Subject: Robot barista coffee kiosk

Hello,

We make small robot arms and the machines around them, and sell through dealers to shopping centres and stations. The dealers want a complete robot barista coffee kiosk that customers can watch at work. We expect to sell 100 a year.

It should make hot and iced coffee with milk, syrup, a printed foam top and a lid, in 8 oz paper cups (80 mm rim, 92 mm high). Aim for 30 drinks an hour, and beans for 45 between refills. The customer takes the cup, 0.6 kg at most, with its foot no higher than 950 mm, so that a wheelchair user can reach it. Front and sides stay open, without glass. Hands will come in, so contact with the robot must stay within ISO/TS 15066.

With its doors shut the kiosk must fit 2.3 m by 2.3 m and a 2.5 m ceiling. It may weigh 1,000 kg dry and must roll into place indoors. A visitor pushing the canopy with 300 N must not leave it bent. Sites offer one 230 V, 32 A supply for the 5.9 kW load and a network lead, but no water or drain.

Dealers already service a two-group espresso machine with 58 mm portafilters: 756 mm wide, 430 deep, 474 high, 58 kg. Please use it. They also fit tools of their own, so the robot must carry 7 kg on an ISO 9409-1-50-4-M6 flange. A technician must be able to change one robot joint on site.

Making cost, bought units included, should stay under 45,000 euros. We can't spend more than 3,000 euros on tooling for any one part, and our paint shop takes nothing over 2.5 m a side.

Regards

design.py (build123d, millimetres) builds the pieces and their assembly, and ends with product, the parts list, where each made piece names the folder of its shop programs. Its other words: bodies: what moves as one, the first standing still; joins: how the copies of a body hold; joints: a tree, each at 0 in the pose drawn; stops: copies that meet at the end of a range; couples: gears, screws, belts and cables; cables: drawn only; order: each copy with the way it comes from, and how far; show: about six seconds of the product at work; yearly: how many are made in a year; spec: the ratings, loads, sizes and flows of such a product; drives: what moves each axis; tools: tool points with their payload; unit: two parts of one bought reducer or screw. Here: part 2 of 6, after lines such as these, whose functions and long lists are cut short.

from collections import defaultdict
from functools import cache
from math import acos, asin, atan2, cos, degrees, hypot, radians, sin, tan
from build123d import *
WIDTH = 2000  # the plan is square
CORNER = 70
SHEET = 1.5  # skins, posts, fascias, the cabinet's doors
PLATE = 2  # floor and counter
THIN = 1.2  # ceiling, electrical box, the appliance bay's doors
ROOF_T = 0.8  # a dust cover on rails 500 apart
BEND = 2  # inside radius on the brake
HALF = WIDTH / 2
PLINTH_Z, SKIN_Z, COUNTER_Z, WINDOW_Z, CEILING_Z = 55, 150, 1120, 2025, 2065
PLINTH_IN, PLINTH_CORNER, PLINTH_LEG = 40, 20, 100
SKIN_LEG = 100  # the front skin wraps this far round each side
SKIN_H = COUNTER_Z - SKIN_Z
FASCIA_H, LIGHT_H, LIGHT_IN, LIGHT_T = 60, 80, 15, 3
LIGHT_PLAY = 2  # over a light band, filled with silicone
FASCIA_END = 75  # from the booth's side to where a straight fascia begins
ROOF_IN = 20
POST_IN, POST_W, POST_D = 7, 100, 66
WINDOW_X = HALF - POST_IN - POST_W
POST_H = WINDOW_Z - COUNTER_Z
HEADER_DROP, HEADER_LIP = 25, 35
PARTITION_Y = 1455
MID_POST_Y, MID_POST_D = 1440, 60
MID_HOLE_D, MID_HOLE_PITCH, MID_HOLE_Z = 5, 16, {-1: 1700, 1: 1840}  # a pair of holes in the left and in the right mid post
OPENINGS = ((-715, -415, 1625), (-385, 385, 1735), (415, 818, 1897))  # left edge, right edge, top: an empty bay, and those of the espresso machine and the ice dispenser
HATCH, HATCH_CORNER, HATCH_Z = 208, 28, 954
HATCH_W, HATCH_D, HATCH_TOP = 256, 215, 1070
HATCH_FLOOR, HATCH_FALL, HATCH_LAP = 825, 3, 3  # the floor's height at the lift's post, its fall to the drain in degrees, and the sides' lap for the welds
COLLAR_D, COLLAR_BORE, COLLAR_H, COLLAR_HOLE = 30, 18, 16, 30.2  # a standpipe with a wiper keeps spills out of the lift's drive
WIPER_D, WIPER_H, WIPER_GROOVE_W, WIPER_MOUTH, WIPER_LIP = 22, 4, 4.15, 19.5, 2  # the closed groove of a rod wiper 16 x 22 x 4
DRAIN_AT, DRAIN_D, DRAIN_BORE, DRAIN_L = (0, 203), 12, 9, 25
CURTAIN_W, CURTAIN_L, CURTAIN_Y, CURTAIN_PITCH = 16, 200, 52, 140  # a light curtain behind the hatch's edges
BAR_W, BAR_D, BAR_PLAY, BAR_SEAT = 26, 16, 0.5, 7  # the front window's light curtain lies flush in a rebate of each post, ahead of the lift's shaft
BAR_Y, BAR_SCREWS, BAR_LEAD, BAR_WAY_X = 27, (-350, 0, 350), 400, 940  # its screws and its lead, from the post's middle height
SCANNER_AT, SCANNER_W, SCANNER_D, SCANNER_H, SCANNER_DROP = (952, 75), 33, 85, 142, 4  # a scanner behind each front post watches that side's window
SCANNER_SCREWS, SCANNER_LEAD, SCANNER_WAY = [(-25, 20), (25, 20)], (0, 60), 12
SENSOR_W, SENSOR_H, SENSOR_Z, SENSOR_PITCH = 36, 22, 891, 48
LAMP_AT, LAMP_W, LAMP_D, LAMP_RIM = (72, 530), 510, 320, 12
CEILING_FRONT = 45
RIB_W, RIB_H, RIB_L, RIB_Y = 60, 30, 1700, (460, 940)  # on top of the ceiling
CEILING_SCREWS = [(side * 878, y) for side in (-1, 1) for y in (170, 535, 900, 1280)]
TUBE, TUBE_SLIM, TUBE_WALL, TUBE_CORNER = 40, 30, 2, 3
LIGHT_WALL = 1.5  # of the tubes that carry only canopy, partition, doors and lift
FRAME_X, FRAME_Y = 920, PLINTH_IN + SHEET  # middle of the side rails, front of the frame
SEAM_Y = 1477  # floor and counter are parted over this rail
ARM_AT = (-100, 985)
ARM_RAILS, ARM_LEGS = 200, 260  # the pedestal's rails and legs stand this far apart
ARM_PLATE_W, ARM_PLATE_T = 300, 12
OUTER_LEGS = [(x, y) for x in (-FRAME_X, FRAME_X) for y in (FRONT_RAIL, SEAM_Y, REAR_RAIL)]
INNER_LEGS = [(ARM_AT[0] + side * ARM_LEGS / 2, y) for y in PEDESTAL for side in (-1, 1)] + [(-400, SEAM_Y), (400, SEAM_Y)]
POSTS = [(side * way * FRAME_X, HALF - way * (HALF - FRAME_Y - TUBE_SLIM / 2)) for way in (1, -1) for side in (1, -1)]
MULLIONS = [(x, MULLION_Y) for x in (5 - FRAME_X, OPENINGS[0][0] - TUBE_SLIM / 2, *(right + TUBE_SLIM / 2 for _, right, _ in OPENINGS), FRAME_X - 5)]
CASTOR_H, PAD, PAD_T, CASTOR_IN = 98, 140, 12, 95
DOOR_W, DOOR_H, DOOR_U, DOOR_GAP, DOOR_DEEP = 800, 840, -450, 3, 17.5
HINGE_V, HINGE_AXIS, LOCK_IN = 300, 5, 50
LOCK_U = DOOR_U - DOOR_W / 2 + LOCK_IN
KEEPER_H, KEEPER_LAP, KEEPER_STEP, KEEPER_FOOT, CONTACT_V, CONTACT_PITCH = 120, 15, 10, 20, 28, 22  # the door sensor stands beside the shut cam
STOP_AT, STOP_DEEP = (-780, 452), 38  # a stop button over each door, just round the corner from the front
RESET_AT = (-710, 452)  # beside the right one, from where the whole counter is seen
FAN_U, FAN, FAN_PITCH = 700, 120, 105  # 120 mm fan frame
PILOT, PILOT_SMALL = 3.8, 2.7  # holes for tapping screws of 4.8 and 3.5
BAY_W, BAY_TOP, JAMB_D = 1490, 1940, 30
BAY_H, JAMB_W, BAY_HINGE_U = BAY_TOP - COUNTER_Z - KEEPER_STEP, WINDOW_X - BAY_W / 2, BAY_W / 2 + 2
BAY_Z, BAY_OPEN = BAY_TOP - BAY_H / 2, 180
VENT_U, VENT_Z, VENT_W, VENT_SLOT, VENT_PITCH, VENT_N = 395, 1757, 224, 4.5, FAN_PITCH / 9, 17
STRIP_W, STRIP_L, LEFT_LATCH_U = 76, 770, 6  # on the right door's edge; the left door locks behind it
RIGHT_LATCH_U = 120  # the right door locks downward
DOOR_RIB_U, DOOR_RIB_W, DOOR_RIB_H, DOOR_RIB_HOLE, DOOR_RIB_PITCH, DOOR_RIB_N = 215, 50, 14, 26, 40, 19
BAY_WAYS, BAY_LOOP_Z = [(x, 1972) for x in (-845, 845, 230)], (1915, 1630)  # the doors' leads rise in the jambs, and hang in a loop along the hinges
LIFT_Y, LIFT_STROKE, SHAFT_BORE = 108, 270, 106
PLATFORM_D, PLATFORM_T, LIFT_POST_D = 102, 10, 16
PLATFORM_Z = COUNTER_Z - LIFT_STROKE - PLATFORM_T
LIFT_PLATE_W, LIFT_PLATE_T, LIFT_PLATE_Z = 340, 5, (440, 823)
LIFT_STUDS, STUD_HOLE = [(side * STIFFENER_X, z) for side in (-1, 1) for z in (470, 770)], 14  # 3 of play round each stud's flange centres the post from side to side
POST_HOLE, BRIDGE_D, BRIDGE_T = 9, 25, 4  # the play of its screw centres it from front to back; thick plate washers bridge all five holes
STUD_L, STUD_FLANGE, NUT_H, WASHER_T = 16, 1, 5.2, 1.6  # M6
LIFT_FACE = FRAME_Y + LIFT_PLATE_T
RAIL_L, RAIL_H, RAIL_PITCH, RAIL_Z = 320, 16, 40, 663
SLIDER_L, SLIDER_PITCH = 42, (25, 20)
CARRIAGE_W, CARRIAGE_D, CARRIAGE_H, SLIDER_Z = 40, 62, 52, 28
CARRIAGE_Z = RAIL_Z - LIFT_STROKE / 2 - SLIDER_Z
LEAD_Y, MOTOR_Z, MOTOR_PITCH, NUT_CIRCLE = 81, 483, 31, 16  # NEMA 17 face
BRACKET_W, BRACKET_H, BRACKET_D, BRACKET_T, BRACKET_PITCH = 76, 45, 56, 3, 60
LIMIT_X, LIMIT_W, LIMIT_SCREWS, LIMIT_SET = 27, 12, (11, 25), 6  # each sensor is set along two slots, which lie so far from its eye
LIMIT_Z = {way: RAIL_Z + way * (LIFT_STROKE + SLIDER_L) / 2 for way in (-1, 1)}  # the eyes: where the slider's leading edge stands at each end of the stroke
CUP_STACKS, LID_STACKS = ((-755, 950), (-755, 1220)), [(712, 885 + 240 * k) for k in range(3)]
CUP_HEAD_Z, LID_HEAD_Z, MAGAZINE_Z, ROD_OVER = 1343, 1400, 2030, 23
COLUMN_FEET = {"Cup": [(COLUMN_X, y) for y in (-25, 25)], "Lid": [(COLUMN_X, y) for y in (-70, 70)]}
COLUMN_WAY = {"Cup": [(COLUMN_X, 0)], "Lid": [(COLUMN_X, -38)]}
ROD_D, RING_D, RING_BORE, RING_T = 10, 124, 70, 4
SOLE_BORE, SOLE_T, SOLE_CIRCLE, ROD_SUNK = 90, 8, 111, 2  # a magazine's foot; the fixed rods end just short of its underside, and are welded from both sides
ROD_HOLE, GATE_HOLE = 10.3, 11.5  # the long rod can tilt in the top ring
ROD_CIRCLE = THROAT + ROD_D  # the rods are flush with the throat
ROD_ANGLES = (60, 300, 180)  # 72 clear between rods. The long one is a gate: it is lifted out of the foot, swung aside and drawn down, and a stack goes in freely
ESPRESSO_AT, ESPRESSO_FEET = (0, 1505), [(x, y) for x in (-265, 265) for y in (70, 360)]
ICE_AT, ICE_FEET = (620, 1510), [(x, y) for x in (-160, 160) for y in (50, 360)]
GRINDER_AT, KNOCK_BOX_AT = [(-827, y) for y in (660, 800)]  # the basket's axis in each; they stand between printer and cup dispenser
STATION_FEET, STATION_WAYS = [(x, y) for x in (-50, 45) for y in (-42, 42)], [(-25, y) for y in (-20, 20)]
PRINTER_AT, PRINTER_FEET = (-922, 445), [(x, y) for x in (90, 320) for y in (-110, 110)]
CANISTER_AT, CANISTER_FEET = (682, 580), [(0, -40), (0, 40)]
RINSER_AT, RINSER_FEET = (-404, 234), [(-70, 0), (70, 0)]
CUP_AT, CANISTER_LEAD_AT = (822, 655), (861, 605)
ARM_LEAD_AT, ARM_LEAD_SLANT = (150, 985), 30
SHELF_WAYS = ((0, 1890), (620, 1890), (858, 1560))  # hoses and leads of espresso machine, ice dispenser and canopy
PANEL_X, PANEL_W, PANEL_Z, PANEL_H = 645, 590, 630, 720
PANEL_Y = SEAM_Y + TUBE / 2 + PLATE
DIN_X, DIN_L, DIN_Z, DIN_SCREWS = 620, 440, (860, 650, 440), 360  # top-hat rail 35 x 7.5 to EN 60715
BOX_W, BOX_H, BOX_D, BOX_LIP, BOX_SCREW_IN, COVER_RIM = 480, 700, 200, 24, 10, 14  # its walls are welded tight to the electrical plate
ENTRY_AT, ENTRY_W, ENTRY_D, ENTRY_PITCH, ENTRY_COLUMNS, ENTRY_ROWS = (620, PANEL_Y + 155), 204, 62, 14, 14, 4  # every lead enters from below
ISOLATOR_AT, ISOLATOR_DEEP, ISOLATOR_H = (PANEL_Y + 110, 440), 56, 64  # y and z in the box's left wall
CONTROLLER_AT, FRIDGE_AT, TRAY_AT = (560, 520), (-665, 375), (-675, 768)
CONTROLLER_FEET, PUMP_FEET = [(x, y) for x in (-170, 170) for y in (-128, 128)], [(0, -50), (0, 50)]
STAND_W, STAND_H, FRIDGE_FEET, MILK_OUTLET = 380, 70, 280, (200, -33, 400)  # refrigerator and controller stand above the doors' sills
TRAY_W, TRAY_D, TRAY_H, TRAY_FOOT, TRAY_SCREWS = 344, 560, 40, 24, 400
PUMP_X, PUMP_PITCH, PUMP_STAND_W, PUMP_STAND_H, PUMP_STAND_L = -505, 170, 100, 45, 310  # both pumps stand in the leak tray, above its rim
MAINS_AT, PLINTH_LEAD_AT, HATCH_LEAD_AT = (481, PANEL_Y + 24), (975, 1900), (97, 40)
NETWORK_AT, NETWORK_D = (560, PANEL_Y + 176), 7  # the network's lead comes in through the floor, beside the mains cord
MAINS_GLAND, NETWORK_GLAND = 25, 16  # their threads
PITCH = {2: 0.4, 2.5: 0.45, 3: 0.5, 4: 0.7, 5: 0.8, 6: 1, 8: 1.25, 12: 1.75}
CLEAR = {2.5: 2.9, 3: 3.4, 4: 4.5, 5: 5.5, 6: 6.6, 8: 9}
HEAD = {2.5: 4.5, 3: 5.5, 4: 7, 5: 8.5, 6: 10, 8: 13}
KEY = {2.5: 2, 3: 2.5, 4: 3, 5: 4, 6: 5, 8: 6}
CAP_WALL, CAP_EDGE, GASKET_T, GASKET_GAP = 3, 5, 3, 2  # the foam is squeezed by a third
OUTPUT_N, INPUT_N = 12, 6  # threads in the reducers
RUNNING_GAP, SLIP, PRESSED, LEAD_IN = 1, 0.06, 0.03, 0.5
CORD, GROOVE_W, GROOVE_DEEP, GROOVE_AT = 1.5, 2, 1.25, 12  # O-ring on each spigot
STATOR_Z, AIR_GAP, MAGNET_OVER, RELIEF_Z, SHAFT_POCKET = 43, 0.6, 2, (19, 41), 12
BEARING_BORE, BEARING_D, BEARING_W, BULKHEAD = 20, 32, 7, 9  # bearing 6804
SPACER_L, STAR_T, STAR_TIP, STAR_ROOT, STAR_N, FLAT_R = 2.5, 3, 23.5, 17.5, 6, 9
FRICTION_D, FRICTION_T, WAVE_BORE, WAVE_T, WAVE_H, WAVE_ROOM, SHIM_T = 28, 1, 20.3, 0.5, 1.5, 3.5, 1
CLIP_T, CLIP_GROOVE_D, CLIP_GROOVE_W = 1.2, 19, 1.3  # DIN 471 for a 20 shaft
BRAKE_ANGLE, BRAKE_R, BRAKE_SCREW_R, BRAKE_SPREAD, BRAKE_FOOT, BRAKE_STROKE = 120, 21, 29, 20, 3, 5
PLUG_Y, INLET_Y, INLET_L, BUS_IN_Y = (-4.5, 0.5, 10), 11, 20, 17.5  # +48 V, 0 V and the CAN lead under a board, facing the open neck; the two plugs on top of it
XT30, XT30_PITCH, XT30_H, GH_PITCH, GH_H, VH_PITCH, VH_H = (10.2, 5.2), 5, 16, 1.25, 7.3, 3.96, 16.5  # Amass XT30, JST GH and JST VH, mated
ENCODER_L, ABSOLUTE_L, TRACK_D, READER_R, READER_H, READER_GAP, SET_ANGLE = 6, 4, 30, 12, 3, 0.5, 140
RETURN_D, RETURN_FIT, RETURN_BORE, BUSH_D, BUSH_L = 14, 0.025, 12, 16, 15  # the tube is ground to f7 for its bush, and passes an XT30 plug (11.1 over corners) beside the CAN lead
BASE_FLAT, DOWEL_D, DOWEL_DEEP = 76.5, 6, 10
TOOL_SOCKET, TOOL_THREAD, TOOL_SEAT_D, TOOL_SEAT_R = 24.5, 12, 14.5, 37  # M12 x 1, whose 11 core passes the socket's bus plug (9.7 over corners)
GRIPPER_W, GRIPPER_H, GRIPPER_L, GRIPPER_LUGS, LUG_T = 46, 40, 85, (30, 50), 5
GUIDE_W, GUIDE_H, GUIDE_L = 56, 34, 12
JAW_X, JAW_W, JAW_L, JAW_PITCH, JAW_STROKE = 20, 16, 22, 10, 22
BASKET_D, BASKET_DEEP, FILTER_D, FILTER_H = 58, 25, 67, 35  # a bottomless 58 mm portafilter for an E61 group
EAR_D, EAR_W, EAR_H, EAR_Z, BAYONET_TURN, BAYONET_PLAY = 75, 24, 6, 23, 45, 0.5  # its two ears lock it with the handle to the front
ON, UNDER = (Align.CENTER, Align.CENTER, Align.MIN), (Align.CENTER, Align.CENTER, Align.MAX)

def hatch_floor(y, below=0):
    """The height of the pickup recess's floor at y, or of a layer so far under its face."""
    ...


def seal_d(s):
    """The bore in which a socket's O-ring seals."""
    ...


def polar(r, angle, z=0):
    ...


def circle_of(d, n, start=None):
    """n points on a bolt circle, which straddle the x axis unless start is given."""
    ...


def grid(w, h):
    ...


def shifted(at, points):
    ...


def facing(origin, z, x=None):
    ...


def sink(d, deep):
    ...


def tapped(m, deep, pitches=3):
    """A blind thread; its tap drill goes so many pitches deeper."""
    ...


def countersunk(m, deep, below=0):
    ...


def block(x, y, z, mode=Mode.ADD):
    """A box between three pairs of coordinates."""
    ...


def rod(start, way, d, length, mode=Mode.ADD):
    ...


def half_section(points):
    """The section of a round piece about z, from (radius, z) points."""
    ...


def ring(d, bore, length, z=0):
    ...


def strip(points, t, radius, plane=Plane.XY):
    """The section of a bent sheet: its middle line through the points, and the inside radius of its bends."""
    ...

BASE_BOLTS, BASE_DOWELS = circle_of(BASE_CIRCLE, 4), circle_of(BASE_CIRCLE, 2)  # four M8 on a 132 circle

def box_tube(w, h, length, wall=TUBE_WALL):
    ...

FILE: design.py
@cache
def make_middle_lintel():
    return box_tube(TUBE, TUBE_SLIM, OPENINGS[1][1] - OPENINGS[1][0], LIGHT_WALL)


@cache
def make_right_lintel():
    return box_tube(TUBE, TUBE_SLIM, OPENINGS[2][1] - OPENINGS[2][0], LIGHT_WALL)


CASTOR_HOLE = (PAD / 2 - CASTOR_IN, PAD / 2 - CASTOR_IN)


@cache
def make_castor_pad():
    with BuildPart() as pad:
        with BuildSketch():
            RectangleRounded(PAD, PAD, 10)
            with Locations(CASTOR_HOLE):
                Circle(6, mode=Mode.SUBTRACT)
        extrude(amount=PAD_T)
    return pad.part


@cache
def make_arm_plate():
    with BuildPart() as plate:
        Box(ARM_PLATE_W, ARM_RAILS - TUBE, ARM_PLATE_T, align=ON)
        with Locations(*BASE_BOLTS):
            Hole(4)
        with Locations(*BASE_DOWELS):
            Hole((DOWEL_D - PRESSED) / 2)
    return plate.part


LEG_CUTS = [(TUBE, TUBE, OUTER_LEGS + INNER_LEGS)]
UPRIGHT_CUTS = [(TUBE, TUBE_SLIM, POSTS), (TUBE_SLIM, TUBE, MULLIONS)]


def deck(front, holes, tubes=(), t=PLATE, inset=SHEET, seam=SEAM_Y):
    """The front or the rear part of a plate that fills the booth's plan; holes are (diameter, points), and the frame's tubes pass through it."""
    with BuildPart() as plate:
        with BuildSketch():
            with Locations((0, HALF)):
                RectangleRounded(WIDTH - 2 * inset, WIDTH - 2 * inset, CORNER - inset)
            with Locations((0, seam)):
                Rectangle(WIDTH, WIDTH, align=(Align.CENTER, Align.MIN if front else Align.MAX), mode=Mode.SUBTRACT)
            for d, points in holes:
                with Locations(*points):
                    Circle(d / 2, mode=Mode.SUBTRACT)
            for w, h, points in tubes:
                with Locations(*points):
                    RectangleRounded(w + 1, h + 1, 2, mode=Mode.SUBTRACT)
        extrude(amount=t)
    return plate.part


def column_points(points):
    """Points of each kind of dispenser's own plan, for all on the counter."""
    return [(x + way * u, y + way * v) for kind, stacks, way in (("Cup", CUP_STACKS, 1), ("Lid", LID_STACKS, -1)) for x, y in stacks for u, v in points[kind]]


PRINTER_WAYS, TRAY_HOLE = [(100, 0), (100, -40)], TRAY_FOOT - 9  # the printer's mains and data leads
(GRINDER_MAINS, GRINDER_SIGNAL), (KNOCK_BOX_LEAD, _) = (shifted(at, STATION_WAYS) for at in (GRINDER_AT, KNOCK_BOX_AT))
FLOOR_SCREWS = shifted(TRAY_AT, grid(TRAY_SCREWS, TRAY_W + 2 * TRAY_HOLE))
BAR_WAYS = [(side * BAR_WAY_X, BAR_Y) for side in (1, -1)]


@cache
def make_front_floor():
    return deck(True, [(PILOT, FLOOR_SCREWS)], LEG_CUTS)


@cache
def make_rear_floor():
    return deck(False, [(MAINS_GLAND + 0.5, [MAINS_AT]), (NETWORK_GLAND + 0.5, [NETWORK_AT]), (20, [PLINTH_LEAD_AT])], LEG_CUTS)


@cache
def make_counter():
    feet = shifted(PRINTER_AT, PRINTER_FEET) + shifted(CANISTER_AT, CANISTER_FEET) + shifted(RINSER_AT, RINSER_FEET) + column_points(COLUMN_FEET)
    feet += shifted(GRINDER_AT, STATION_FEET) + shifted(KNOCK_BOX_AT, STATION_FEET)
    ways = [ARM_LEAD_AT, CANISTER_LEAD_AT, GRINDER_MAINS, GRINDER_SIGNAL, KNOCK_BOX_LEAD, *shifted(PRINTER_AT, PRINTER_WAYS), *column_points(COLUMN_WAY), *BAR_WAYS]
    return deck(True, [(SHAFT_BORE, [(0, LIFT_Y)]), (CLEAR[8], shifted(ARM_AT, BASE_BOLTS + BASE_DOWELS)), (CLEAR[6], feet), (20, ways), (44, [RINSER_AT])], UPRIGHT_CUTS)


@cache
def make_rear_shelf():
    feet = shifted(ESPRESSO_AT, ESPRESSO_FEET) + shifted(ICE_AT, ICE_FEET)
    return deck(False, [(CLEAR[6], feet), (48, SHELF_WAYS[:2]), (20, [SHELF_WAYS[2], *BAY_WAYS])], UPRIGHT_CUTS)


@cache
def make_roof():
    return deck(True, [], [], ROOF_T, ROOF_IN, HALF)


def wrap(inset, leg, t, corner):
    """The section of a sheet that runs along the front and round both corners to y = leg."""
    x, y = HALF - inset - t / 2, inset + t / 2
    return strip([(-x, leg), (-x, y), (x, y), (x, leg)], t, corner - t)


def corner_strip(inset, x, y):
    """The section of a sheet round the right front corner, from that x to that y."""
    return strip([(x, inset + SHEET / 2), (HALF - inset - SHEET / 2, inset + SHEET / 2), (HALF - inset - SHEET / 2, y)], SHEET, CORNER - inset - SHEET)


def prism(section, length, way=(0, 0, 1)):
    with BuildPart() as part:
        extrude(section, length, dir=way)
    return part.part


def sheet(w, h, t):
    with BuildPart() as part:
        Box(w, h, t, align=ON)
    return part.part


@cache
def make_front_skin():
    with BuildPart() as skin:
        extrude(wrap(0, SKIN_LEG, SHEET, CORNER), SKIN_H, dir=(0, 0, 1))
        with BuildSketch(Plane.XZ):
            with Locations((0, HATCH_Z - SKIN_Z)):
                RectangleRounded(HATCH, HATCH, HATCH_CORNER)
        extrude(amount=-SHEET, mode=Mode.SUBTRACT)
    return skin.part


@cache
def make_rear_corner():
    return prism(corner_strip(0, HALF - SKIN_LEG, SKIN_LEG), SKIN_H)


def side_panel(*buttons):
    """With the door's opening, the fan's slots and the buttons' holes; its outer face is z = 0."""
    with BuildPart() as panel:
        with BuildSketch():
            Rectangle(WIDTH - 2 * SKIN_LEG, SKIN_H)
            with Locations((DOOR_U, 0)):
                RectangleRounded(DOOR_W, DOOR_H, 2, mode=Mode.SUBTRACT)
            with Locations(*buttons):
                Circle(22.3 / 2, mode=Mode.SUBTRACT)
            with Locations((FAN_U, 0)):
                with GridLocations(0, 7, 1, 13):
                    SlotOverall(90, 4, mode=Mode.SUBTRACT)
                with Locations(*grid(FAN_PITCH, FAN_PITCH)):
                    Circle(CLEAR[4] / 2, mode=Mode.SUBTRACT)
        extrude(amount=-SHEET)
    return panel.part


@cache
def make_side_panel():
    return side_panel(STOP_AT)


@cache
def make_right_side_panel():
    return side_panel(STOP_AT, RESET_AT)


def pan(w, d, h, t):
    """A sheet whose underside is z = 0, with four flanges folded up and open corners."""
    relief = BEND + t + 0.5
    with BuildPart() as part:
        for across, along, plane in ((w, d, Plane.XZ), (d, w, Plane.YZ)):
            x = (across - t) / 2
            extrude(strip([(-x, h), (-x, t / 2), (x, t / 2), (x, h)], t, BEND, plane), along / 2 - relief, both=True)
    return part.part


def cut_lock_hole(at, t):
    """The cut-out of a 19 mm cam lock."""
    with BuildSketch() as hole:
        with Locations(at):
            Circle(9.6)
            Rectangle(20, 16.2, mode=Mode.INTERSECT)
    extrude(hole.sketch, t, mode=Mode.SUBTRACT)

@cache
def make_door():
    with BuildPart() as door:
        add(pan(DOOR_W - 2 * DOOR_GAP, DOOR_H - 2 * DOOR_GAP, DOOR_DEEP, SHEET))
        cut_lock_hole((LOCK_U - DOOR_U, 0), SHEET)
    return door.part


def bay_door(side, lock):
    """Its outer face is z = 0 and x points to its hinges; y points up on the right door (1) and down on the left one (-1)."""
    with BuildPart() as door:
        with Locations((BAY_W / 4, 0)):
            add(pan(BAY_W / 2 - 2 * DOOR_GAP, BAY_H - 2 * DOOR_GAP, DOOR_DEEP, THIN))
        with BuildSketch():
            with Locations((VENT_U, side * (VENT_Z - BAY_Z))):
                with GridLocations(0, VENT_PITCH, 1, VENT_N):
                    SlotOverall(VENT_W, VENT_SLOT)
                with Locations(*grid(FAN_PITCH, FAN_PITCH)):
                    Circle(CLEAR[4] / 2)
        extrude(amount=THIN, mode=Mode.SUBTRACT)
        cut_lock_hole(lock, THIN)
    return door.part


@cache
def make_left_bay_door():
    return bay_door(-1, (LEFT_LATCH_U + LOCK_IN, 0))


@cache
def make_right_bay_door():
    return bay_door(1, Location((RIGHT_LATCH_U, LOCK_IN - BAY_H / 2), 90))


@cache
def make_door_rib():
    with BuildPart() as rib:
        add(channel(DOOR_RIB_W, DOOR_RIB_H, THIN, STRIP_L))
        with GridLocations(DOOR_RIB_PITCH, 0, DOOR_RIB_N, 1):
            Hole(DOOR_RIB_HOLE / 2)
    return rib.part


@cache
def make_bay_jamb():
    return channel(JAMB_W, JAMB_D, THIN, POST_H)


@cache
def make_bay_head():
    """Over the doors."""
    return channel(WINDOW_Z - BAY_TOP, JAMB_D, THIN, BAY_W)


CONTACT_HOLES = [(KEEPER_LAP - 6, CONTACT_V + side * CONTACT_PITCH / 2) for side in (-1, 1)]


@cache
def make_door_keeper():
    """Welded to the lock post. The door shuts against it and the lock's cam turns behind it; x = 0 is the opening's edge."""
    foot, web = PLATE / 2 - KEEPER_STEP, -DOOR_DEEP - PLATE / 2
    with BuildPart() as keeper:
        extrude(strip([(foot, -DOOR_DEEP - KEEPER_FOOT), (foot, web), (KEEPER_LAP, web)], PLATE, BEND, Plane.XZ), KEEPER_H / 2, both=True)
        with Locations(*[(x, y, -DOOR_DEEP) for x, y in CONTACT_HOLES]):
            countersunk(3, PLATE)
    return keeper.part


@cache
def make_meeting_strip():
    """Boxes the right bay door's edge, and is the left one's keeper."""
    leg, web = KEEPER_LAP - STRIP_W + PLATE / 2, -DOOR_DEEP - PLATE / 2
    with BuildPart() as keeper:
        extrude(strip([(leg, -THIN), (leg, web), (KEEPER_LAP, web)], PLATE, BEND, Plane.XZ), STRIP_L / 2, both=True)
        with Locations(*[(x, y, -DOOR_DEEP) for x, y in CONTACT_HOLES]):
            countersunk(3, PLATE)
    return keeper.part


@cache
def make_plinth_front():
    return prism(wrap(PLINTH_IN, PLINTH_IN + PLINTH_LEG, SHEET, PLINTH_CORNER), SKIN_Z - PLINTH_Z)


@cache
def make_plinth_side():
    return sheet(WIDTH - 2 * (PLINTH_IN + PLINTH_LEG), SKIN_Z - PLINTH_Z, SHEET)


@cache
def make_post_cover():
    return prism(corner_strip(POST_IN, WINDOW_X, POST_IN + POST_D), POST_H)


@cache
def make_post_liner():
    x, y = WINDOW_X + SHEET / 2, POST_IN + POST_D - SHEET / 2
    return prism(strip([(x, POST_IN + SHEET), (x, y), (HALF - POST_IN - SHEET, y)], SHEET, BEND), POST_H)


@cache
def make_front_post_liner():
    """With the light curtain's rebate."""
    x, y, front = WINDOW_X + SHEET / 2, POST_IN + POST_D - SHEET / 2, POST_IN + SHEET
    step = front + BAR_W + 2 * BAR_PLAY + SHEET / 2
    with BuildPart() as liner:
        extrude(strip([(x + BAR_D, front), (x + BAR_D, step), (x, step), (x, y), (HALF - front, y)], SHEET, BEND), POST_H, dir=(0, 0, 1))
        for d, heights in ((PILOT_SMALL, BAR_SCREWS), (7, (-BAR_LEAD, BAR_LEAD))):
            for z in heights:
                rod((WINDOW_X + BAR_D, BAR_Y, POST_H / 2 + z), (1, 0, 0), d, SHEET, Mode.SUBTRACT)
    return liner.part


def mid_post(side):
    x = (POST_W - SHEET) / 2
    with BuildPart() as post:
        extrude(strip([(-x, MID_POST_D), (-x, SHEET / 2), (x, SHEET / 2), (x, MID_POST_D)], SHEET, BEND), POST_H, dir=(0, 0, 1))
        for k in (0, 1):
            rod((-side * k * MID_HOLE_PITCH, 0, MID_HOLE_Z[side] - COUNTER_Z), (0, 1, 0), MID_HOLE_D, SHEET, Mode.SUBTRACT)
    return post.part


@cache
def make_left_mid_post():
    return mid_post(-1)


@cache
def make_right_mid_post():
    return mid_post(1)


BAY_D = WIDTH - POST_IN - POST_D - MID_POST_Y - MID_POST_D


@cache
def make_bay_panel():
    """Closes the appliance bay's side."""
    return sheet(BAY_D, POST_H, SHEET)


@cache
def make_partition():
    with BuildPart() as partition:
        with BuildSketch():
            Rectangle(2 * WINDOW_X, CEILING_Z + THIN - COUNTER_Z, align=(Align.CENTER, Align.MIN))
            for left, right, top in OPENINGS:
                with Locations((left, 0)):
                    Rectangle(right - left, top - COUNTER_Z, align=Align.MIN, mode=Mode.SUBTRACT)
        extrude(amount=SHEET)
    return partition.part


HEADER_Y = (POST_IN + POST_D, MID_POST_Y)


def header(side):
    """Runs under the canopy's side and carries the ceiling under its lip."""
    inner, outer, low, lip = WINDOW_X + SHEET / 2, HALF - POST_IN - SHEET / 2, WINDOW_Z - HEADER_DROP + SHEET / 2, CEILING_Z + THIN + SHEET / 2
    points = [(inner - HEADER_LIP, lip), (inner, lip), (inner, low), (outer, low), (outer, WINDOW_Z)]
    with BuildPart() as part:
        extrude(strip([(side * x, z) for x, z in points], SHEET, BEND, Plane.XZ.offset(-HEADER_Y[0])), HEADER_Y[1] - HEADER_Y[0], dir=(0, 1, 0))
        with Locations(*[(x, y, lip + SHEET) for x, y in CEILING_SCREWS if x * side > 0]):
            sink(PILOT_SMALL, 2 * SHEET)
        with Locations((side * SCANNER_AT[0], SCANNER_AT[1], low + SHEET)):
            for d, holes in ((PILOT_SMALL, SCANNER_SCREWS), (SCANNER_WAY, [SCANNER_LEAD])):
                with Locations(*holes):
                    sink(d, 2 * SHEET)
    return part.part


@cache
def make_left_header():
    return header(-1)


@cache
def make_right_header():
    return header(1)


LAMP_SCREWS = shifted(LAMP_AT, grid(LAMP_W - 60, LAMP_D + LAMP_RIM))


@cache
def make_ceiling():
    front, rear, reach = CEILING_FRONT + THIN / 2, PARTITION_Y - 1 - THIN / 2, WINDOW_X - HEADER_LIP - 5
    with BuildPart() as ceiling:
        extrude(strip([(front, 30), (front, THIN / 2), (rear, THIN / 2), (rear, 30)], THIN, BEND, Plane.YZ), reach, both=True)
        block((1 - WINDOW_X, WINDOW_X - 1), (front + 4, rear - 4), (0, THIN))
        for d, points in ((4, CEILING_SCREWS), (PILOT_SMALL, LAMP_SCREWS), (20, [LAMP_AT])):
            with Locations(*points):
                Hole(d / 2)
    return ceiling.part


def channel(w, h, t, length):
    """Lies along x, open upward, with its underside on z = 0."""
    y = (w - t) / 2
    with BuildPart() as part:
        extrude(strip([(-y, h), (-y, t / 2), (y, t / 2), (y, h)], t, BEND, Plane.YZ), length / 2, both=True)
    return part.part


@cache
def make_ceiling_rib():
    return channel(RIB_W, RIB_H, THIN, RIB_L)


@cache
def make_fascia():
    points = [(FRAME_Y, SHEET / 2), (SHEET / 2, SHEET / 2), (SHEET / 2, FASCIA_H - SHEET / 2), (FRAME_Y, FASCIA_H - SHEET / 2)]
    with BuildPart() as fascia:
        extrude(strip(points, SHEET, BEND, Plane.YZ), HALF - FASCIA_END, both=True)
    return fascia.part


@cache
def make_fascia_corner():
    return prism(corner_strip(0, HALF - FASCIA_END, FASCIA_END), FASCIA_H)


@cache
def make_fascia_ledge():
    """Fills a fascia corner at the top and at the bottom."""
    wide = 35
    middle = SHEET + wide / 2
    return prism(strip([(HALF - FASCIA_END, middle), (HALF - middle, middle), (HALF - middle, FASCIA_END)], wide, CORNER - SHEET - wide), SHEET)


@cache
def make_light_band_front():
    return prism(wrap(LIGHT_IN, SKIN_LEG, LIGHT_T, CORNER - LIGHT_IN), LIGHT_H - LIGHT_PLAY)


@cache
def make_light_band_side():
    return sheet(WIDTH - 2 * SKIN_LEG - 2, LIGHT_H - LIGHT_PLAY, LIGHT_T)


def on_hatch_floor(x, y):
    return Location((x, y, hatch_floor(y)), (-HATCH_FALL, 0, 0))


@cache
def make_hatch_box():
    """Floor and back of the pickup recess. The recess is stainless under its coat, and its seams are welded tight."""
    back = HATCH_D + SHEET / 2
    with BuildPart() as box:
        extrude(strip([*((y, hatch_floor(y, SHEET / 2)) for y in (SHEET, back)), (back, HATCH_TOP)], SHEET, BEND, Plane.YZ), HATCH_W / 2, both=True)
        for d, at in ((COLLAR_HOLE, (0, LIFT_Y)), (DRAIN_BORE, DRAIN_AT)):
            with Locations(on_hatch_floor(*at)):
                Hole(d / 2, 2 * SHEET)
        block((-SENSOR_W / 2, SENSOR_W / 2), (back - SHEET, back + SHEET), (SENSOR_Z - SENSOR_H / 2, SENSOR_Z + SENSOR_H / 2), Mode.SUBTRACT)
        for side in (-1, 1):
            rod((side * SENSOR_PITCH / 2, back - SHEET, SENSOR_Z), (0, 1, 0), CLEAR[3], 2 * SHEET, Mode.SUBTRACT)
    return box.part


@cache
def make_hatch_top():
    with BuildPart() as top:
        block((-HATCH_W / 2, HATCH_W / 2), (SHEET, HATCH_D + SHEET), (0, SHEET))
        with Locations((0, LIFT_Y)):
            Hole(SHAFT_BORE / 2)
        with Locations(HATCH_LEAD_AT):
            Hole(5)
    return top.part


@cache
def make_hatch_side():
    """Its x is the depth behind the booth's front, and its y the height."""
    back, top = HATCH_D + SHEET + HATCH_LAP, HATCH_TOP + HATCH_LAP
    with BuildPart() as side:
        with BuildSketch():
            Polygon(*((y, hatch_floor(y, HATCH_LAP)) for y in (SHEET, back)), (back, top), (SHEET, top), align=None)
        extrude(amount=SHEET)
        with Locations((CURTAIN_Y, HATCH_Z)):  # the light curtain's lead and screws
            Hole(3)
            with GridLocations(0, CURTAIN_PITCH, 1, 2):
                Hole(CLEAR[3] / 2)
    return side.part


WIPER_Z = -WIPER_LIP - WIPER_GROOVE_W
COLLAR_OUTLINE = [(WIPER_MOUTH / 2 + LEAD_IN, 0), (WIPER_MOUTH / 2, -LEAD_IN), (WIPER_MOUTH / 2, -WIPER_LIP), (WIPER_D / 2, -WIPER_LIP), (WIPER_D / 2, WIPER_Z), (COLLAR_BORE / 2, WIPER_Z), (COLLAR_BORE / 2, -COLLAR_H), (COLLAR_D / 2, -COLLAR_H), (COLLAR_D / 2, 0)]


@cache
def make_post_collar():
    """Its top is z = 0. It is welded into the floor on a mandrel that stands in the lift's shaft."""
    with BuildPart() as collar:
        revolve(half_section(COLLAR_OUTLINE), Axis.Z)
    return collar.part


@cache
def make_drain_stub():
    return ring(DRAIN_D, DRAIN_BORE, DRAIN_L)


@cache
def make_lift_shaft():
    return ring(SHAFT_BORE + 4, SHAFT_BORE, COUNTER_Z - PLATE - HATCH_TOP - SHEET)


RAIL_HOLES = [(0, RAIL_Z + RAIL_PITCH * (k - 3.5)) for k in range(8)]
BRACKET_HOLES = [(side * BRACKET_PITCH / 2, MOTOR_Z - 28) for side in (-1, 1)]
LIMIT_HOLES = [(LIMIT_X, z - way * far) for way, z in LIMIT_Z.items() for far in LIMIT_SCREWS]


@cache
def make_lift_plate():
    """Its y is the height above the floor."""
    with BuildPart() as plate:
        block((-LIFT_PLATE_W / 2, LIFT_PLATE_W / 2), LIFT_PLATE_Z, (0, LIFT_PLATE_T))
        for m, points in ((3, RAIL_HOLES + LIMIT_HOLES), (5, BRACKET_HOLES)):
            with Locations(*points):
                Hole(m / 2)
        with Locations(*LIFT_STUDS):
            Hole(STUD_HOLE / 2)
    return plate.part


@cache
def make_plate_washer():
    return ring(BRIDGE_D, CLEAR[6], BRIDGE_T)


@cache
def make_motor_bracket():
    """The motor hangs under z = 0, and y = 0 lies on the lift plate."""
    t, y = BRACKET_T, LEAD_Y - LIFT_FACE
    with BuildPart() as bracket:
        extrude(strip([(t / 2, t - BRACKET_H), (t / 2, t / 2), (BRACKET_D, t / 2)], t, t, Plane.YZ), BRACKET_W / 2, both=True)
        with Locations((0, y, t)):
            sink(22.3, t)
            with Locations(*grid(MOTOR_PITCH, MOTOR_PITCH)):
                sink(CLEAR[3], t)
        for x, z in BRACKET_HOLES:
            rod((x, 0, z - MOTOR_Z), (0, 1, 0), CLEAR[5], t, Mode.SUBTRACT)
    return bracket.part


CARRIAGE_Y = LIFT_FACE + RAIL_H
SLIDER_SEAT = 10
LIFT_END = round(hatch_floor(CARRIAGE_Y + SLIDER_SEAT, SHEET) - CARRIAGE_Z - CARRIAGE_H, 2)


@cache
def make_lift_carriage():
    """y = 0 lies on the rail's slider."""
    with BuildPart() as carriage:
        block((-CARRIAGE_W / 2, CARRIAGE_W / 2), (0, CARRIAGE_D), (0, CARRIAGE_H))
        block((-CARRIAGE_W / 2, CARRIAGE_W / 2), (SLIDER_SEAT, CARRIAGE_D), (12, CARRIAGE_H), Mode.SUBTRACT)
        with Locations((0, LEAD_Y - CARRIAGE_Y, 12)):
            sink(10.5, 12)
            with Locations(*circle_of(NUT_CIRCLE, 4)):
                sink(3, 12)
        with Locations((0, LIFT_Y - CARRIAGE_Y, 12)):
            sink(POST_HOLE, 12)
        for x, z in grid(*SLIDER_PITCH):
            rod((x, 0, SLIDER_Z + z), (0, 1, 0), CLEAR[3], SLIDER_SEAT, Mode.SUBTRACT)
    return carriage.part


LIFT_POST_L = PLATFORM_Z + 3 - CARRIAGE_Z - 12


@cache
def make_lift_post():
    with BuildPart() as post:
        Cylinder(LIFT_POST_D / 2, LIFT_POST_L, align=ON)
        with Locations((0, 0, LIFT_POST_L), facing((0, 0, 0), (0, 0, -1))):
            tapped(6, 14)
    return post.part


PLATFORM_OUTLINE = [(CLEAR[6] / 2, 3), (LIFT_POST_D / 2 + 0.05, 3), (LIFT_POST_D / 2 + 0.05, 0), (PLATFORM_D / 2, 0), (PLATFORM_D / 2, PLATFORM_T - 1), (PLATFORM_D / 2 - 1, PLATFORM_T), (6.72, PLATFORM_T), (CLEAR[6] / 2, PLATFORM_T - 3.42)]


@cache
def make_cup_platform():
    with BuildPart() as platform:
        revolve(half_section(PLATFORM_OUTLINE), Axis.Z)
    return platform.part


ROD_PLACES = [polar(ROD_CIRCLE / 2, angle) for angle in ROD_ANGLES]
SOLE_SCREWS = circle_of(SOLE_CIRCLE, 3, 0)


@cache
def make_magazine_ring():
    with BuildPart() as part:
        add(ring(RING_D, RING_BORE, RING_T))
        for d, points in ((ROD_HOLE, ROD_PLACES[:2]), (GATE_HOLE, ROD_PLACES[2:])):
            with Locations(*points):
                Hole(d / 2)
    return part.part


@cache
def make_magazine_foot():
    """Wraps two thirds of each rod, and leaves its inner side free to guide the rims."""
    with BuildPart() as part:
        add(ring(RING_D, SOLE_BORE, SOLE_T))
        for d, points in ((ROD_HOLE, ROD_PLACES), (CLEAR[4], SOLE_SCREWS)):
            with Locations(*points):
                Hole(d / 2)
    return part.part


def magazine_rod(foot, top=MAGAZINE_Z):
    with BuildPart() as part:
        Cylinder(ROD_D / 2, top - foot, align=ON)
    return part.part


@cache
def make_cup_rod():
    return magazine_rod(CUP_HEAD_Z + ROD_SUNK)


@cache
def make_lid_rod():
    return magazine_rod(LID_HEAD_Z + ROD_SUNK)


@cache
def make_long_cup_rod():
    return magazine_rod(CUP_HEAD_Z, MAGAZINE_Z + ROD_OVER)


@cache
def make_long_lid_rod():
    return magazine_rod(LID_HEAD_Z, MAGAZINE_Z + ROD_OVER)


DIN_HOLES = [(DIN_X + side * DIN_SCREWS / 2, z) for z in DIN_Z for side in (-1, 1)]
EARTH_AT = (DIN_X + 210, PANEL_Z - BOX_H / 2 + 30)
COVER_TAB = (-170, 90)  # the cover's earth tab, from its middle


@cache
def make_electrical_plate():
    """Its y is the height above the floor."""
    with BuildPart() as plate:
        with Locations((PANEL_X, PANEL_Z)):
            Box(PANEL_W, PANEL_H, PLATE, align=ON)
        with Locations(*DIN_HOLES):
            Hole(PILOT / 2)
    return plate.part


BOX_OUT_W, BOX_OUT_H, BOX_SCREW_OUT = BOX_W + 2 * BOX_LIP, BOX_H + 2 * BOX_LIP, BOX_LIP - BOX_SCREW_IN
ALONG_SIDE, ALONG_ROOF = (-250, 0, 250), (-120, 120)
BOX_SCREWS = [(side * (BOX_W / 2 + BOX_SCREW_OUT), v) for side in (-1, 1) for v in ALONG_SIDE] + [(u, side * (BOX_H / 2 + BOX_SCREW_OUT)) for side in (-1, 1) for u in ALONG_ROOF]


def box_wall(length, screws):
    """A wall of the electrical box: z = 0 is its inside, y = 0 stands on the plate, and its lip is folded outward as a gutter."""
    with BuildPart() as wall:
        extrude(strip([(0, THIN / 2), (BOX_D - THIN / 2, THIN / 2), (BOX_D - THIN / 2, BOX_LIP)], THIN, BEND, Plane.YZ), length / 2, both=True)
        for x in screws:
            rod((x, BOX_D, BOX_SCREW_OUT), (0, -1, 0), PILOT_SMALL, THIN, Mode.SUBTRACT)
    return wall.part


@cache
def make_box_roof():
    return box_wall(BOX_OUT_W, ALONG_ROOF)


@cache
def make_box_floor():
    with BuildPart() as floor:
        add(box_wall(BOX_OUT_W, ALONG_ROOF))
        with BuildSketch():
            with Locations((DIN_X - ENTRY_AT[0], ENTRY_AT[1] - PANEL_Y)):
                RectangleRounded(ENTRY_W, ENTRY_D, 4)
            with Locations((DIN_X - MAINS_AT[0], MAINS_AT[1] - PANEL_Y)):
                Circle(25.5 / 2)
        extrude(amount=THIN, mode=Mode.SUBTRACT)
    return floor.part


@cache
def make_box_side():
    return box_wall(BOX_H, ALONG_SIDE)


@cache
def make_box_switch_side():
    with BuildPart() as side:
        add(box_wall(BOX_H, ALONG_SIDE))
        with Locations((ISOLATOR_AT[1] - PANEL_Z, ISOLATOR_AT[0] - PANEL_Y)):
            Hole(22.3 / 2)
    return side.part


@cache
def make_box_gasket():
    with BuildPart() as seal:
        with BuildSketch():
            Rectangle(BOX_OUT_W, BOX_OUT_H)
            Rectangle(BOX_W + 8, BOX_H + 8, mode=Mode.SUBTRACT)
            with Locations(*BOX_SCREWS):
                Circle(2.5, mode=Mode.SUBTRACT)
        extrude(amount=GASKET_T)
    return seal.part


@cache
def make_box_cover():
    """Its rim laps over the walls' lips."""
    with BuildPart() as cover:
        add(pan(BOX_OUT_W + 8, BOX_OUT_H + 8, COVER_RIM, THIN))
        with Locations(*BOX_SCREWS):
            Hole(2)
    return cover.part


@cache
def make_appliance_stand():
    """Drawn upside down; the refrigerator's feet drop into the large holes."""
    with BuildPart() as stand:
        add(channel(STAND_W, STAND_H, PLATE, STAND_W))
        for d, points in ((22, grid(FRIDGE_FEET, FRIDGE_FEET)), (PILOT, CONTROLLER_FEET)):
            with Locations(*points):
                Hole(d / 2)
    return stand.part


@cache
def make_leak_tray():
    return channel(TRAY_D, TRAY_H, SHEET, TRAY_W)


@cache
def make_pump_stand():
    """Drawn upside down; welded into the leak tray."""
    with BuildPart() as stand:
        add(channel(PUMP_STAND_W, PUMP_STAND_H, SHEET, PUMP_STAND_L))
        with Locations(*[(side * PUMP_PITCH / 2 + y, x) for side in (-1, 1) for x, y in PUMP_FEET]):
            Hole(PILOT / 2)
    return stand.part


@cache
def make_tray_end():
    """Welded tight to the leak tray, and screwed to the floor by its foot."""
    with BuildPart() as end:
        extrude(strip([(SHEET / 2, TRAY_H), (SHEET / 2, SHEET / 2), (TRAY_FOOT, SHEET / 2)], SHEET, BEND, Plane.YZ), TRAY_D / 2, both=True)
        with Locations((-TRAY_SCREWS / 2, TRAY_HOLE), (TRAY_SCREWS / 2, TRAY_HOLE)):
            Hole(CLEAR[5] / 2)
    return end.part


# ---------------------------------------------------------------- bought parts: screws and the insides of the joints
def hex_socket(across, z, deep):
    with BuildSketch(Plane.XY.offset(z)) as hexagon:
        RegularPolygon(across / 2, 6, major_radius=False)
    extrude(hexagon.sketch, -deep, mode=Mode.SUBTRACT)


@cache
def make_cap_screw(m, length):
    with BuildPart() as screw:
        Cylinder(HEAD[m] / 2, m, align=ON)
        Cylinder(m / 2, length, align=UNDER)
        hex_socket(KEY[m], m, 0.55 * m)
    return screw.part


@cache
def make_countersunk_screw(m, length):
    with BuildPart() as screw:
        Cone(m / 2, 1.12 * m, 0.62 * m, align=UNDER)
        Cylinder(m / 2, length, align=UNDER)
        hex_socket(2 * m / 3, 0, 0.45 * m)
    return screw.part


@cache
def make_set_screw(m, length):
    with BuildPart() as screw:
        Cylinder(m / 2, length, align=UNDER)
        chamfer(screw.edges().group_by(Axis.Z)[0], 0.6 * PITCH[m])
        hex_socket(0.45 * m, 0, 0.6 * m)
    return screw.part


@cache
def make_tapping_screw(d, length):
    with BuildPart() as screw:
        Cylinder(d, 0.7 * d, align=ON)
        fillet(screw.edges().group_by(Axis.Z)[-1], 0.35 * d)
        Cylinder(d / 2, length, align=UNDER)
        for w, h in ((d, 0.2 * d), (0.2 * d, d)):
            block((-w / 2, w / 2), (-h / 2, h / 2), (0.3 * d, d), Mode.SUBTRACT)
    return screw.part


@cache
def make_nut_m6():
    with BuildPart() as nut:
        with BuildSketch():
            RegularPolygon(5, 6, major_radius=False)
            Circle(3, mode=Mode.SUBTRACT)
        extrude(amount=NUT_H)
    return nut.part


@cache
def make_weld_stud():
    with BuildPart() as stud:
        Cylinder(3.75, STUD_FLANGE, align=ON)
        Cylinder(3, STUD_L, align=ON)
        chamfer(stud.edges().group_by(Axis.Z)[-1], 0.6 * PITCH[6])
    return stud.part


LUG_L, LUG_AXIS = 26.5, 3.35


@cache
def make_ring_terminal():
    with BuildPart() as lug:
        add(ring(12, 6.4, 1))
        block((4, 14), (-2.4, 2.4), (0, 1))
        rod((LUG_L, 0, LUG_AXIS), (-1, 0, 0), 6.6, 13.5)
    return lug.part


@cache
def make_dowel(d, length):
    with BuildPart() as pin:
        Cylinder(d / 2, length, align=ON)
        chamfer(pin.edges().filter_by(GeomType.CIRCLE), 0.5)
    return pin.part


STANDOFF_AF, STANDOFF_STUD, STANDOFF_DEPTH = 5.5, 6, 6


@cache
def make_standoff(length):
    with BuildPart() as standoff:
        Cylinder(0.59 * STANDOFF_AF, length, align=ON)
        chamfer(standoff.edges().filter_by(GeomType.CIRCLE), 0.08 * STANDOFF_AF)
        with BuildSketch():
            RegularPolygon(STANDOFF_AF / 2, 6, major_radius=False, rotation=30)
        extrude(amount=length, mode=Mode.INTERSECT)
        with Locations((0, 0, length)):
            sink(3, STANDOFF_DEPTH)
        Cylinder(1.5 - 0.65 * PITCH[3], 1.5 * PITCH[3], align=UNDER)  # undercut
        with Locations((0, 0, -1.5 * PITCH[3])):
            Cylinder(1.5, STANDOFF_STUD - 1.5 * PITCH[3], align=UNDER)
        chamfer(standoff.edges().group_by(Axis.Z)[0], 0.6 * PITCH[3])
    return standoff.part


@cache
def make_o_ring(s):
    with BuildPart() as seal:
        Torus(seal_d(s) / 2 - GROOVE_DEEP + CORD / 2, CORD / 2)
    return seal.part


@cache
def make_ring(d, bore, length):
    return ring(d, bore, length)


@cache
def make_reducer_case(s):
    """Circular spline, flange and the outer ring of the crossed roller bearing."""
    shaft, crown, race = s.bore / 2 + 3.5, 3 - s.output_z, s.output_d / 2 + 0.4
    with BuildPart() as case:
        revolve(half_section([(shaft, -2), (race, -2), (race, crown), (s.crown_d / 2 - 0.8, crown), (s.crown_d / 2, crown + 0.8), (s.crown_d / 2, -s.flange_t), (s.flange_d / 2 - 0.5, -s.flange_t), (s.flange_d / 2, 0.5 - s.flange_t), (s.flange_d / 2, 0),
                              (s.body_d / 2 - 0.01, 0), (s.body_d / 2 - 0.01, s.body_l - 0.8), (s.body_d / 2 - 0.8, s.body_l), (shaft, s.body_l)]), Axis.Z)
        with Locations(*[facing((x, y, -s.flange_t), (0, 0, -1)) for x, y in circle_of(s.flange_circle, s.flange_n)]):
            sink(CLEAR[s.flange_m], s.flange_t)
        with BuildSketch(Plane.XY.offset(-s.flange_t)):  # the screws' heads show all round the joint's seam
            with PolarLocations(s.flange_d / 2, s.flange_n, start_angle=180 / s.flange_n):
                SlotCenterToCenter(s.flange_d - s.flange_circle, HEAD[s.flange_m] + 0.5)
        extrude(amount=s.flange_m + 0.5, mode=Mode.SUBTRACT)
    return case.part


@cache
def make_reducer_output(s):
    with BuildPart() as output:
        add(ring(s.output_d - 0.02, s.bore + 6.2, s.output_z - 2.1, -s.output_z))
        with Locations(*[facing((x, y, -s.output_z), (0, 0, -1)) for x, y in circle_of(s.output_circle, OUTPUT_N)]):
            sink(s.output_m, 1.5 * s.output_m)
    return output.part

@cache
def make_reducer_input(s):
    """The hollow shaft with the wave generator."""
    with BuildPart() as shaft:
        add(ring(s.bore + 6, s.bore, s.input_z + s.output_z - 2, 2 - s.output_z))
        add(ring(s.input_d - 0.02, s.bore, s.input_z - s.body_l - 0.4, s.body_l + 0.4))
        with Locations(*[(x, y, s.input_z) for x, y in circle_of(s.input_circle, INPUT_N)]):
            sink(s.input_m, s.input_deep)
    return shaft.part


@cache
def make_stator(s):
    with BuildPart() as stack:
        add(ring(s.stator_d - 0.05, s.gap_d, s.stack, STATOR_Z))
        with Locations((0, 0, STATOR_Z)):
            with PolarLocations(s.gap_d / 2, 18):
                Box(2.4, 1.2, s.stack, align=ON, mode=Mode.SUBTRACT)
    return stack.part


@cache
def make_windings(s):
    with BuildPart() as coils:
        for z in (STATOR_Z - s.coil, STATOR_Z + s.stack):
            add(ring(s.coil_d, s.gap_d + 2.6, s.coil, z))
        for z in (STATOR_Z - s.coil, STATOR_Z + s.stack + s.coil):
            with Locations((0, 0, z)):
                with PolarLocations(s.lead_r, 18):
                    Box(12, 1, 1.5 * s.coil, mode=Mode.SUBTRACT)
    return coils.part


@cache
def make_rotor(s):
    with BuildPart() as rotor:
        add(ring(s.gap_d - 2 * AIR_GAP, s.rotor_bore, s.stack + 2 * MAGNET_OVER, STATOR_Z - MAGNET_OVER))
        with Locations((0, 0, STATOR_Z - MAGNET_OVER)):
            with PolarLocations(s.gap_d / 2 - AIR_GAP, 20):
                Box(5, 0.5, s.stack + 2 * MAGNET_OVER, align=ON, mode=Mode.SUBTRACT)
    return rotor.part


@cache
def make_brake_solenoid():
    """Stands on the bulkhead and reaches over the star; x points outward to its pin."""
    with BuildPart() as body:
        with BuildSketch():
            Circle(BRAKE_SCREW_R + 3.5)
            Circle(STAR_TIP + 2, mode=Mode.SUBTRACT)
            with Locations((BRAKE_SCREW_R, 0)):
                Rectangle(18, 28, mode=Mode.INTERSECT)
            with Locations(*[polar(BRAKE_SCREW_R, side * BRAKE_SPREAD)[:2] for side in (-1, 1)]):
                Circle(CLEAR[2.5] / 2, mode=Mode.SUBTRACT)
        extrude(amount=BRAKE_FOOT)
        block((STAR_TIP + 2.5, BRAKE_SCREW_R + 2), (-5, 5), (0, 16))
        block((BRAKE_R - 5.5, BRAKE_SCREW_R), (-5.5, 5.5), (5.5, 16.5))
        rod((BRAKE_R, 0, 0), (0, 0, 1), 4.1, 15, Mode.SUBTRACT)
    return body.part


@cache
def make_brake_pin():
    """Drawn lifted; without current its spring drops it between the star's teeth."""
    with BuildPart() as pin:
        rod((BRAKE_R, 0, BRAKE_STROKE), (0, 0, 1), 4, 10)
    return pin.part


@cache
def make_wave_washer():
    """Three waves, drawn at its working height; free, it stands 0.5 higher."""
    rise = (WAVE_H - WAVE_T) / 2
    rims = [Edge.make_spline([polar(d / 2, angle, rise + rise * cos(radians(3 * angle))) for angle in range(0, 360, 10)], periodic=True) for d in (WAVE_BORE, FRICTION_D)]
    with BuildPart() as washer:
        extrude(Face.make_surface_from_curves(*rims), amount=WAVE_T, dir=(0, 0, 1))
    return washer.part


@cache
def make_circlip():
    r, back, lug, gap = CLIP_GROOVE_D / 2, 2.6, 4, 3.6
    with BuildPart() as clip:
        with BuildSketch():
            with Locations((0, 0.2 * back)):
                Circle(r + 0.8 * back)
            Rectangle(gap + 2 * lug, r + lug, align=(Align.CENTER, Align.MAX))
            Circle(r + lug, mode=Mode.INTERSECT)
            Circle(r, mode=Mode.SUBTRACT)
            Rectangle(gap, 2 * r, align=(Align.CENTER, Align.MAX), mode=Mode.SUBTRACT)
            with Locations(*[polar(r + lug / 2, 270 + side * 19) for side in (-1, 1)]):
                Circle(1, mode=Mode.SUBTRACT)
        extrude(amount=CLIP_T)
    return clip.part


@cache
def make_rotor_encoder_ring():
    with BuildPart() as part:
        add(ring(24, BEARING_BORE + 0.04, ENCODER_L))
        add(ring(TRACK_D, BEARING_BORE + 0.04, 3, ENCODER_L - 3))
    return part.part


@cache
def make_output_encoder_ring():
    with BuildPart() as part:
        add(ring(TRACK_D, RETURN_D + 0.03, ABSOLUTE_L))
        rod((0, 0, ABSOLUTE_L / 2), (0, 1, 0), 2, TRACK_D, Mode.SUBTRACT)
    return part.part


@cache
def make_encoder_reader():
    return sheet(7, 6, READER_H)


@cache
def make_motor_connector(s):
    """A board's header with the plug latched in it, as are the next three."""
    half = s.motor_ways * VH_PITCH / 2
    with BuildPart() as pair:
        block((-half, half), (-4.8, 2), (0, VH_H))
        block((2 - half, half - 2), (2, 3.7), (0, 13))
    return pair.part


@cache
def make_signal_connector(ways):
    half = (ways + 1) * GH_PITCH / 2
    with BuildPart() as pair:
        Box(2 * half + 2, 4.25, 4.05, align=ON)
        Box(2 * half, 4.25, GH_H, align=ON)
    return pair.part


@cache
def make_power_connector():
    with BuildPart() as pair:
        Box(XT30[1], XT30[0], XT30_H, align=ON)
        chamfer(pair.edges().filter_by(Axis.Z).group_by(Axis.Y)[0], 1.2)
    return pair.part


@cache
def make_angled_power_connector():
    with BuildPart() as pair:
        block((-XT30[0] / 2, XT30[0] / 2), (-INLET_L, 2), (0, XT30[1]))
        chamfer(pair.edges().filter_by(Axis.Y).group_by(Axis.X)[-1], 1.2)
    return pair.part


@cache
def make_base_socket():
    with BuildPart() as socket:
        Cylinder(13, 4, align=ON)
        Cylinder(10, 14, align=ON)
        Cylinder(10, 12, align=UNDER)
    return socket.part


@cache
def make_base_plug():
    with BuildPart() as plug:
        revolve(half_section([(10, 4), (14, 4), (14, 36), (12, 38), (12, 78), (9, 82), (6, 100), (0, 100), (0, 14), (10, 14)]), Axis.Z)
    return plug.part


@cache
def make_tool_socket():
    with BuildPart() as socket:
        Cylinder(TOOL_THREAD / 2 + 1, 3, align=ON)
        Cylinder(4, 9, align=ON)
        Cylinder(TOOL_THREAD / 2, 8, align=UNDER)
    return socket.part


@cache
def make_tool_plug():
    with BuildPart() as plug:
        revolve(half_section([(4, 3), (5, 3), (5, 24), (3, 32), (0, 32), (0, 9), (4, 9)]), Axis.Z)
    return plug.part


RACK = 7


@cache
def make_gripper_body():
    """z points forward from the adapter and y up."""
    with BuildPart() as body:
        with BuildSketch():
            RectangleRounded(GRIPPER_W, GRIPPER_H - 2, 4)
        extrude(amount=GRIPPER_L)
        with BuildSketch():
            with Locations((-GRIPPER_LUGS[0] / 2, 0), (GRIPPER_LUGS[0] / 2, 0)):
                SlotCenterToCenter(GRIPPER_LUGS[1], 10, rotation=90)
            with Locations(*grid(*GRIPPER_LUGS)):
                Circle(CLEAR[4] / 2, mode=Mode.SUBTRACT)
        extrude(amount=LUG_T)
        Cylinder(9.98, 2.5, align=UNDER)
        rod((GRIPPER_W / 2, 0, 18), (1, 0, 0), 9, 22)
    return body.part


@cache
def make_gripper_guide():
    with BuildPart() as guide:
        block((-GUIDE_W / 2, GUIDE_W / 2), (-GUIDE_H / 2, GUIDE_H / 2), (0, GUIDE_L))
        block((-GUIDE_W / 2, GUIDE_W / 2), (-RACK - 0.6, RACK + 0.6), (1.9, GUIDE_L - 3), Mode.SUBTRACT)
        for side in (-1, 1):
            block((side * (JAW_X - JAW_W / 2), side * GUIDE_W / 2), (-4.1, 4.1), (2, GUIDE_L), Mode.SUBTRACT)
    return guide.part


@cache
def make_gripper_jaw():
    """With its rack, which runs in the guide; the other jaw is this one turned about z."""
    with BuildPart() as jaw:
        block((JAW_X - JAW_W / 2, JAW_X + JAW_W / 2), (-GRIPPER_H / 2, GRIPPER_H / 2), (GUIDE_L + 0.1, GUIDE_L + JAW_L))
        block((JAW_X - JAW_W / 2, JAW_X + JAW_W / 2), (0.5, 4), (2, GUIDE_L + 1))
        block((-GUIDE_W / 2, JAW_X + JAW_W / 2), (0.5, RACK + 0.5), (2, GUIDE_L - 3.1))
        for way in (-1, 1):
            for side in (-1, 1):
                rod((JAW_X, way * GRIPPER_H / 2, GUIDE_L + JAW_L / 2 + side * JAW_PITCH / 2), (0, -way, 0), 4, 8, Mode.SUBTRACT)
    return jaw.part


# ---------------------------------------------------------------- bought parts: appliances
def feet(points, d, h):
    with Locations(*points):
        Cylinder(d / 2, h, align=ON)
    with Locations(*[facing(at, (0, 0, -1)) for at in points]):
        sink(6, 12)


def profile(points, plane, length):
    with BuildSketch(plane) as outline:
        Polygon(*points, align=None)
    return Solid.extrude(outline.sketch.face(), plane.z_dir * length)


ESPRESSO_D, ESPRESSO_BAY = 430, 200
DRIP_TRAY_Z, GROUP_X, GROUP_Y, GROUP_Z = 140, 104, 70, 250  # the cup goes under a group with 18 to spare, in front of the stands for small cups
BELL_D, BELL_DEEP = 68, 20  # a bottomless 58 portafilter, 35 high, locks so deep inside a group and leaves 3 over the cup
LOCKED_Z = GROUP_Z + BELL_DEEP - FILTER_H
MILK_SPOUT_D = 10  # the frother's spout hangs between the groups, and ends level with them


@cache
def make_espresso_body():
    """Its origin lies under the middle of its front."""
    brow = [(-378, 458), (-378, 412), (-322, 358), (322, 358), (378, 412), (378, 458)]
    cheek = [(328, 57), (345, 57), (362, 150), (366, 250), (356, 310), (350, 310), (345, 135), (328, 135)]
    with BuildPart() as body:
        add(profile(brow, Plane.XZ.offset(-20), 20 - ESPRESSO_D))
        fillet(body.edges().filter_by(Axis.Y), 14)
        block((-328, 328), (0, ESPRESSO_D), (57, 125))
        block((-345, 345), (ESPRESSO_BAY, ESPRESSO_D), (57, 380))
        for side in (-1, 1):
            add(profile([(side * x, z) for x, z in cheek], Plane.XZ.offset(-30), 30 - ESPRESSO_D))
            block((side * 312, side * 342), (40, ESPRESSO_D - 20), (458, 474))
        block((-300, 300), (0, 12), (72, 125), Mode.SUBTRACT)
        block((-325, 325), (ESPRESSO_BAY + 15, ESPRESSO_D - 12), (70, 440), Mode.SUBTRACT)
        block((-60, 60), (ESPRESSO_BAY + 30, 300), (57, 70), Mode.SUBTRACT)
        add(profile([(-210, 452), (-149, 392), (149, 392), (210, 452)], Plane.XZ.offset(-20), 2))
        feet(ESPRESSO_FEET, 40, 57)
    return body.part


def bayonet():
    """The groove for a portafilter's ears in a group, with the two ways up into it; its ramps and gasket are left off."""
    d, ledge = EAR_D + 2 * BAYONET_PLAY, LOCKED_Z + EAR_Z
    with BuildPart() as room:
        rod((0, 0, GROUP_Z), (0, 0, 1), d, ledge - GROUP_Z)
        block((-EAR_W / 2 - 1, EAR_W / 2 + 1), (-d, d), (GROUP_Z, ledge), Mode.INTERSECT)
        rod((0, 0, ledge), (0, 0, 1), d, EAR_H + BAYONET_PLAY)
    return room.part
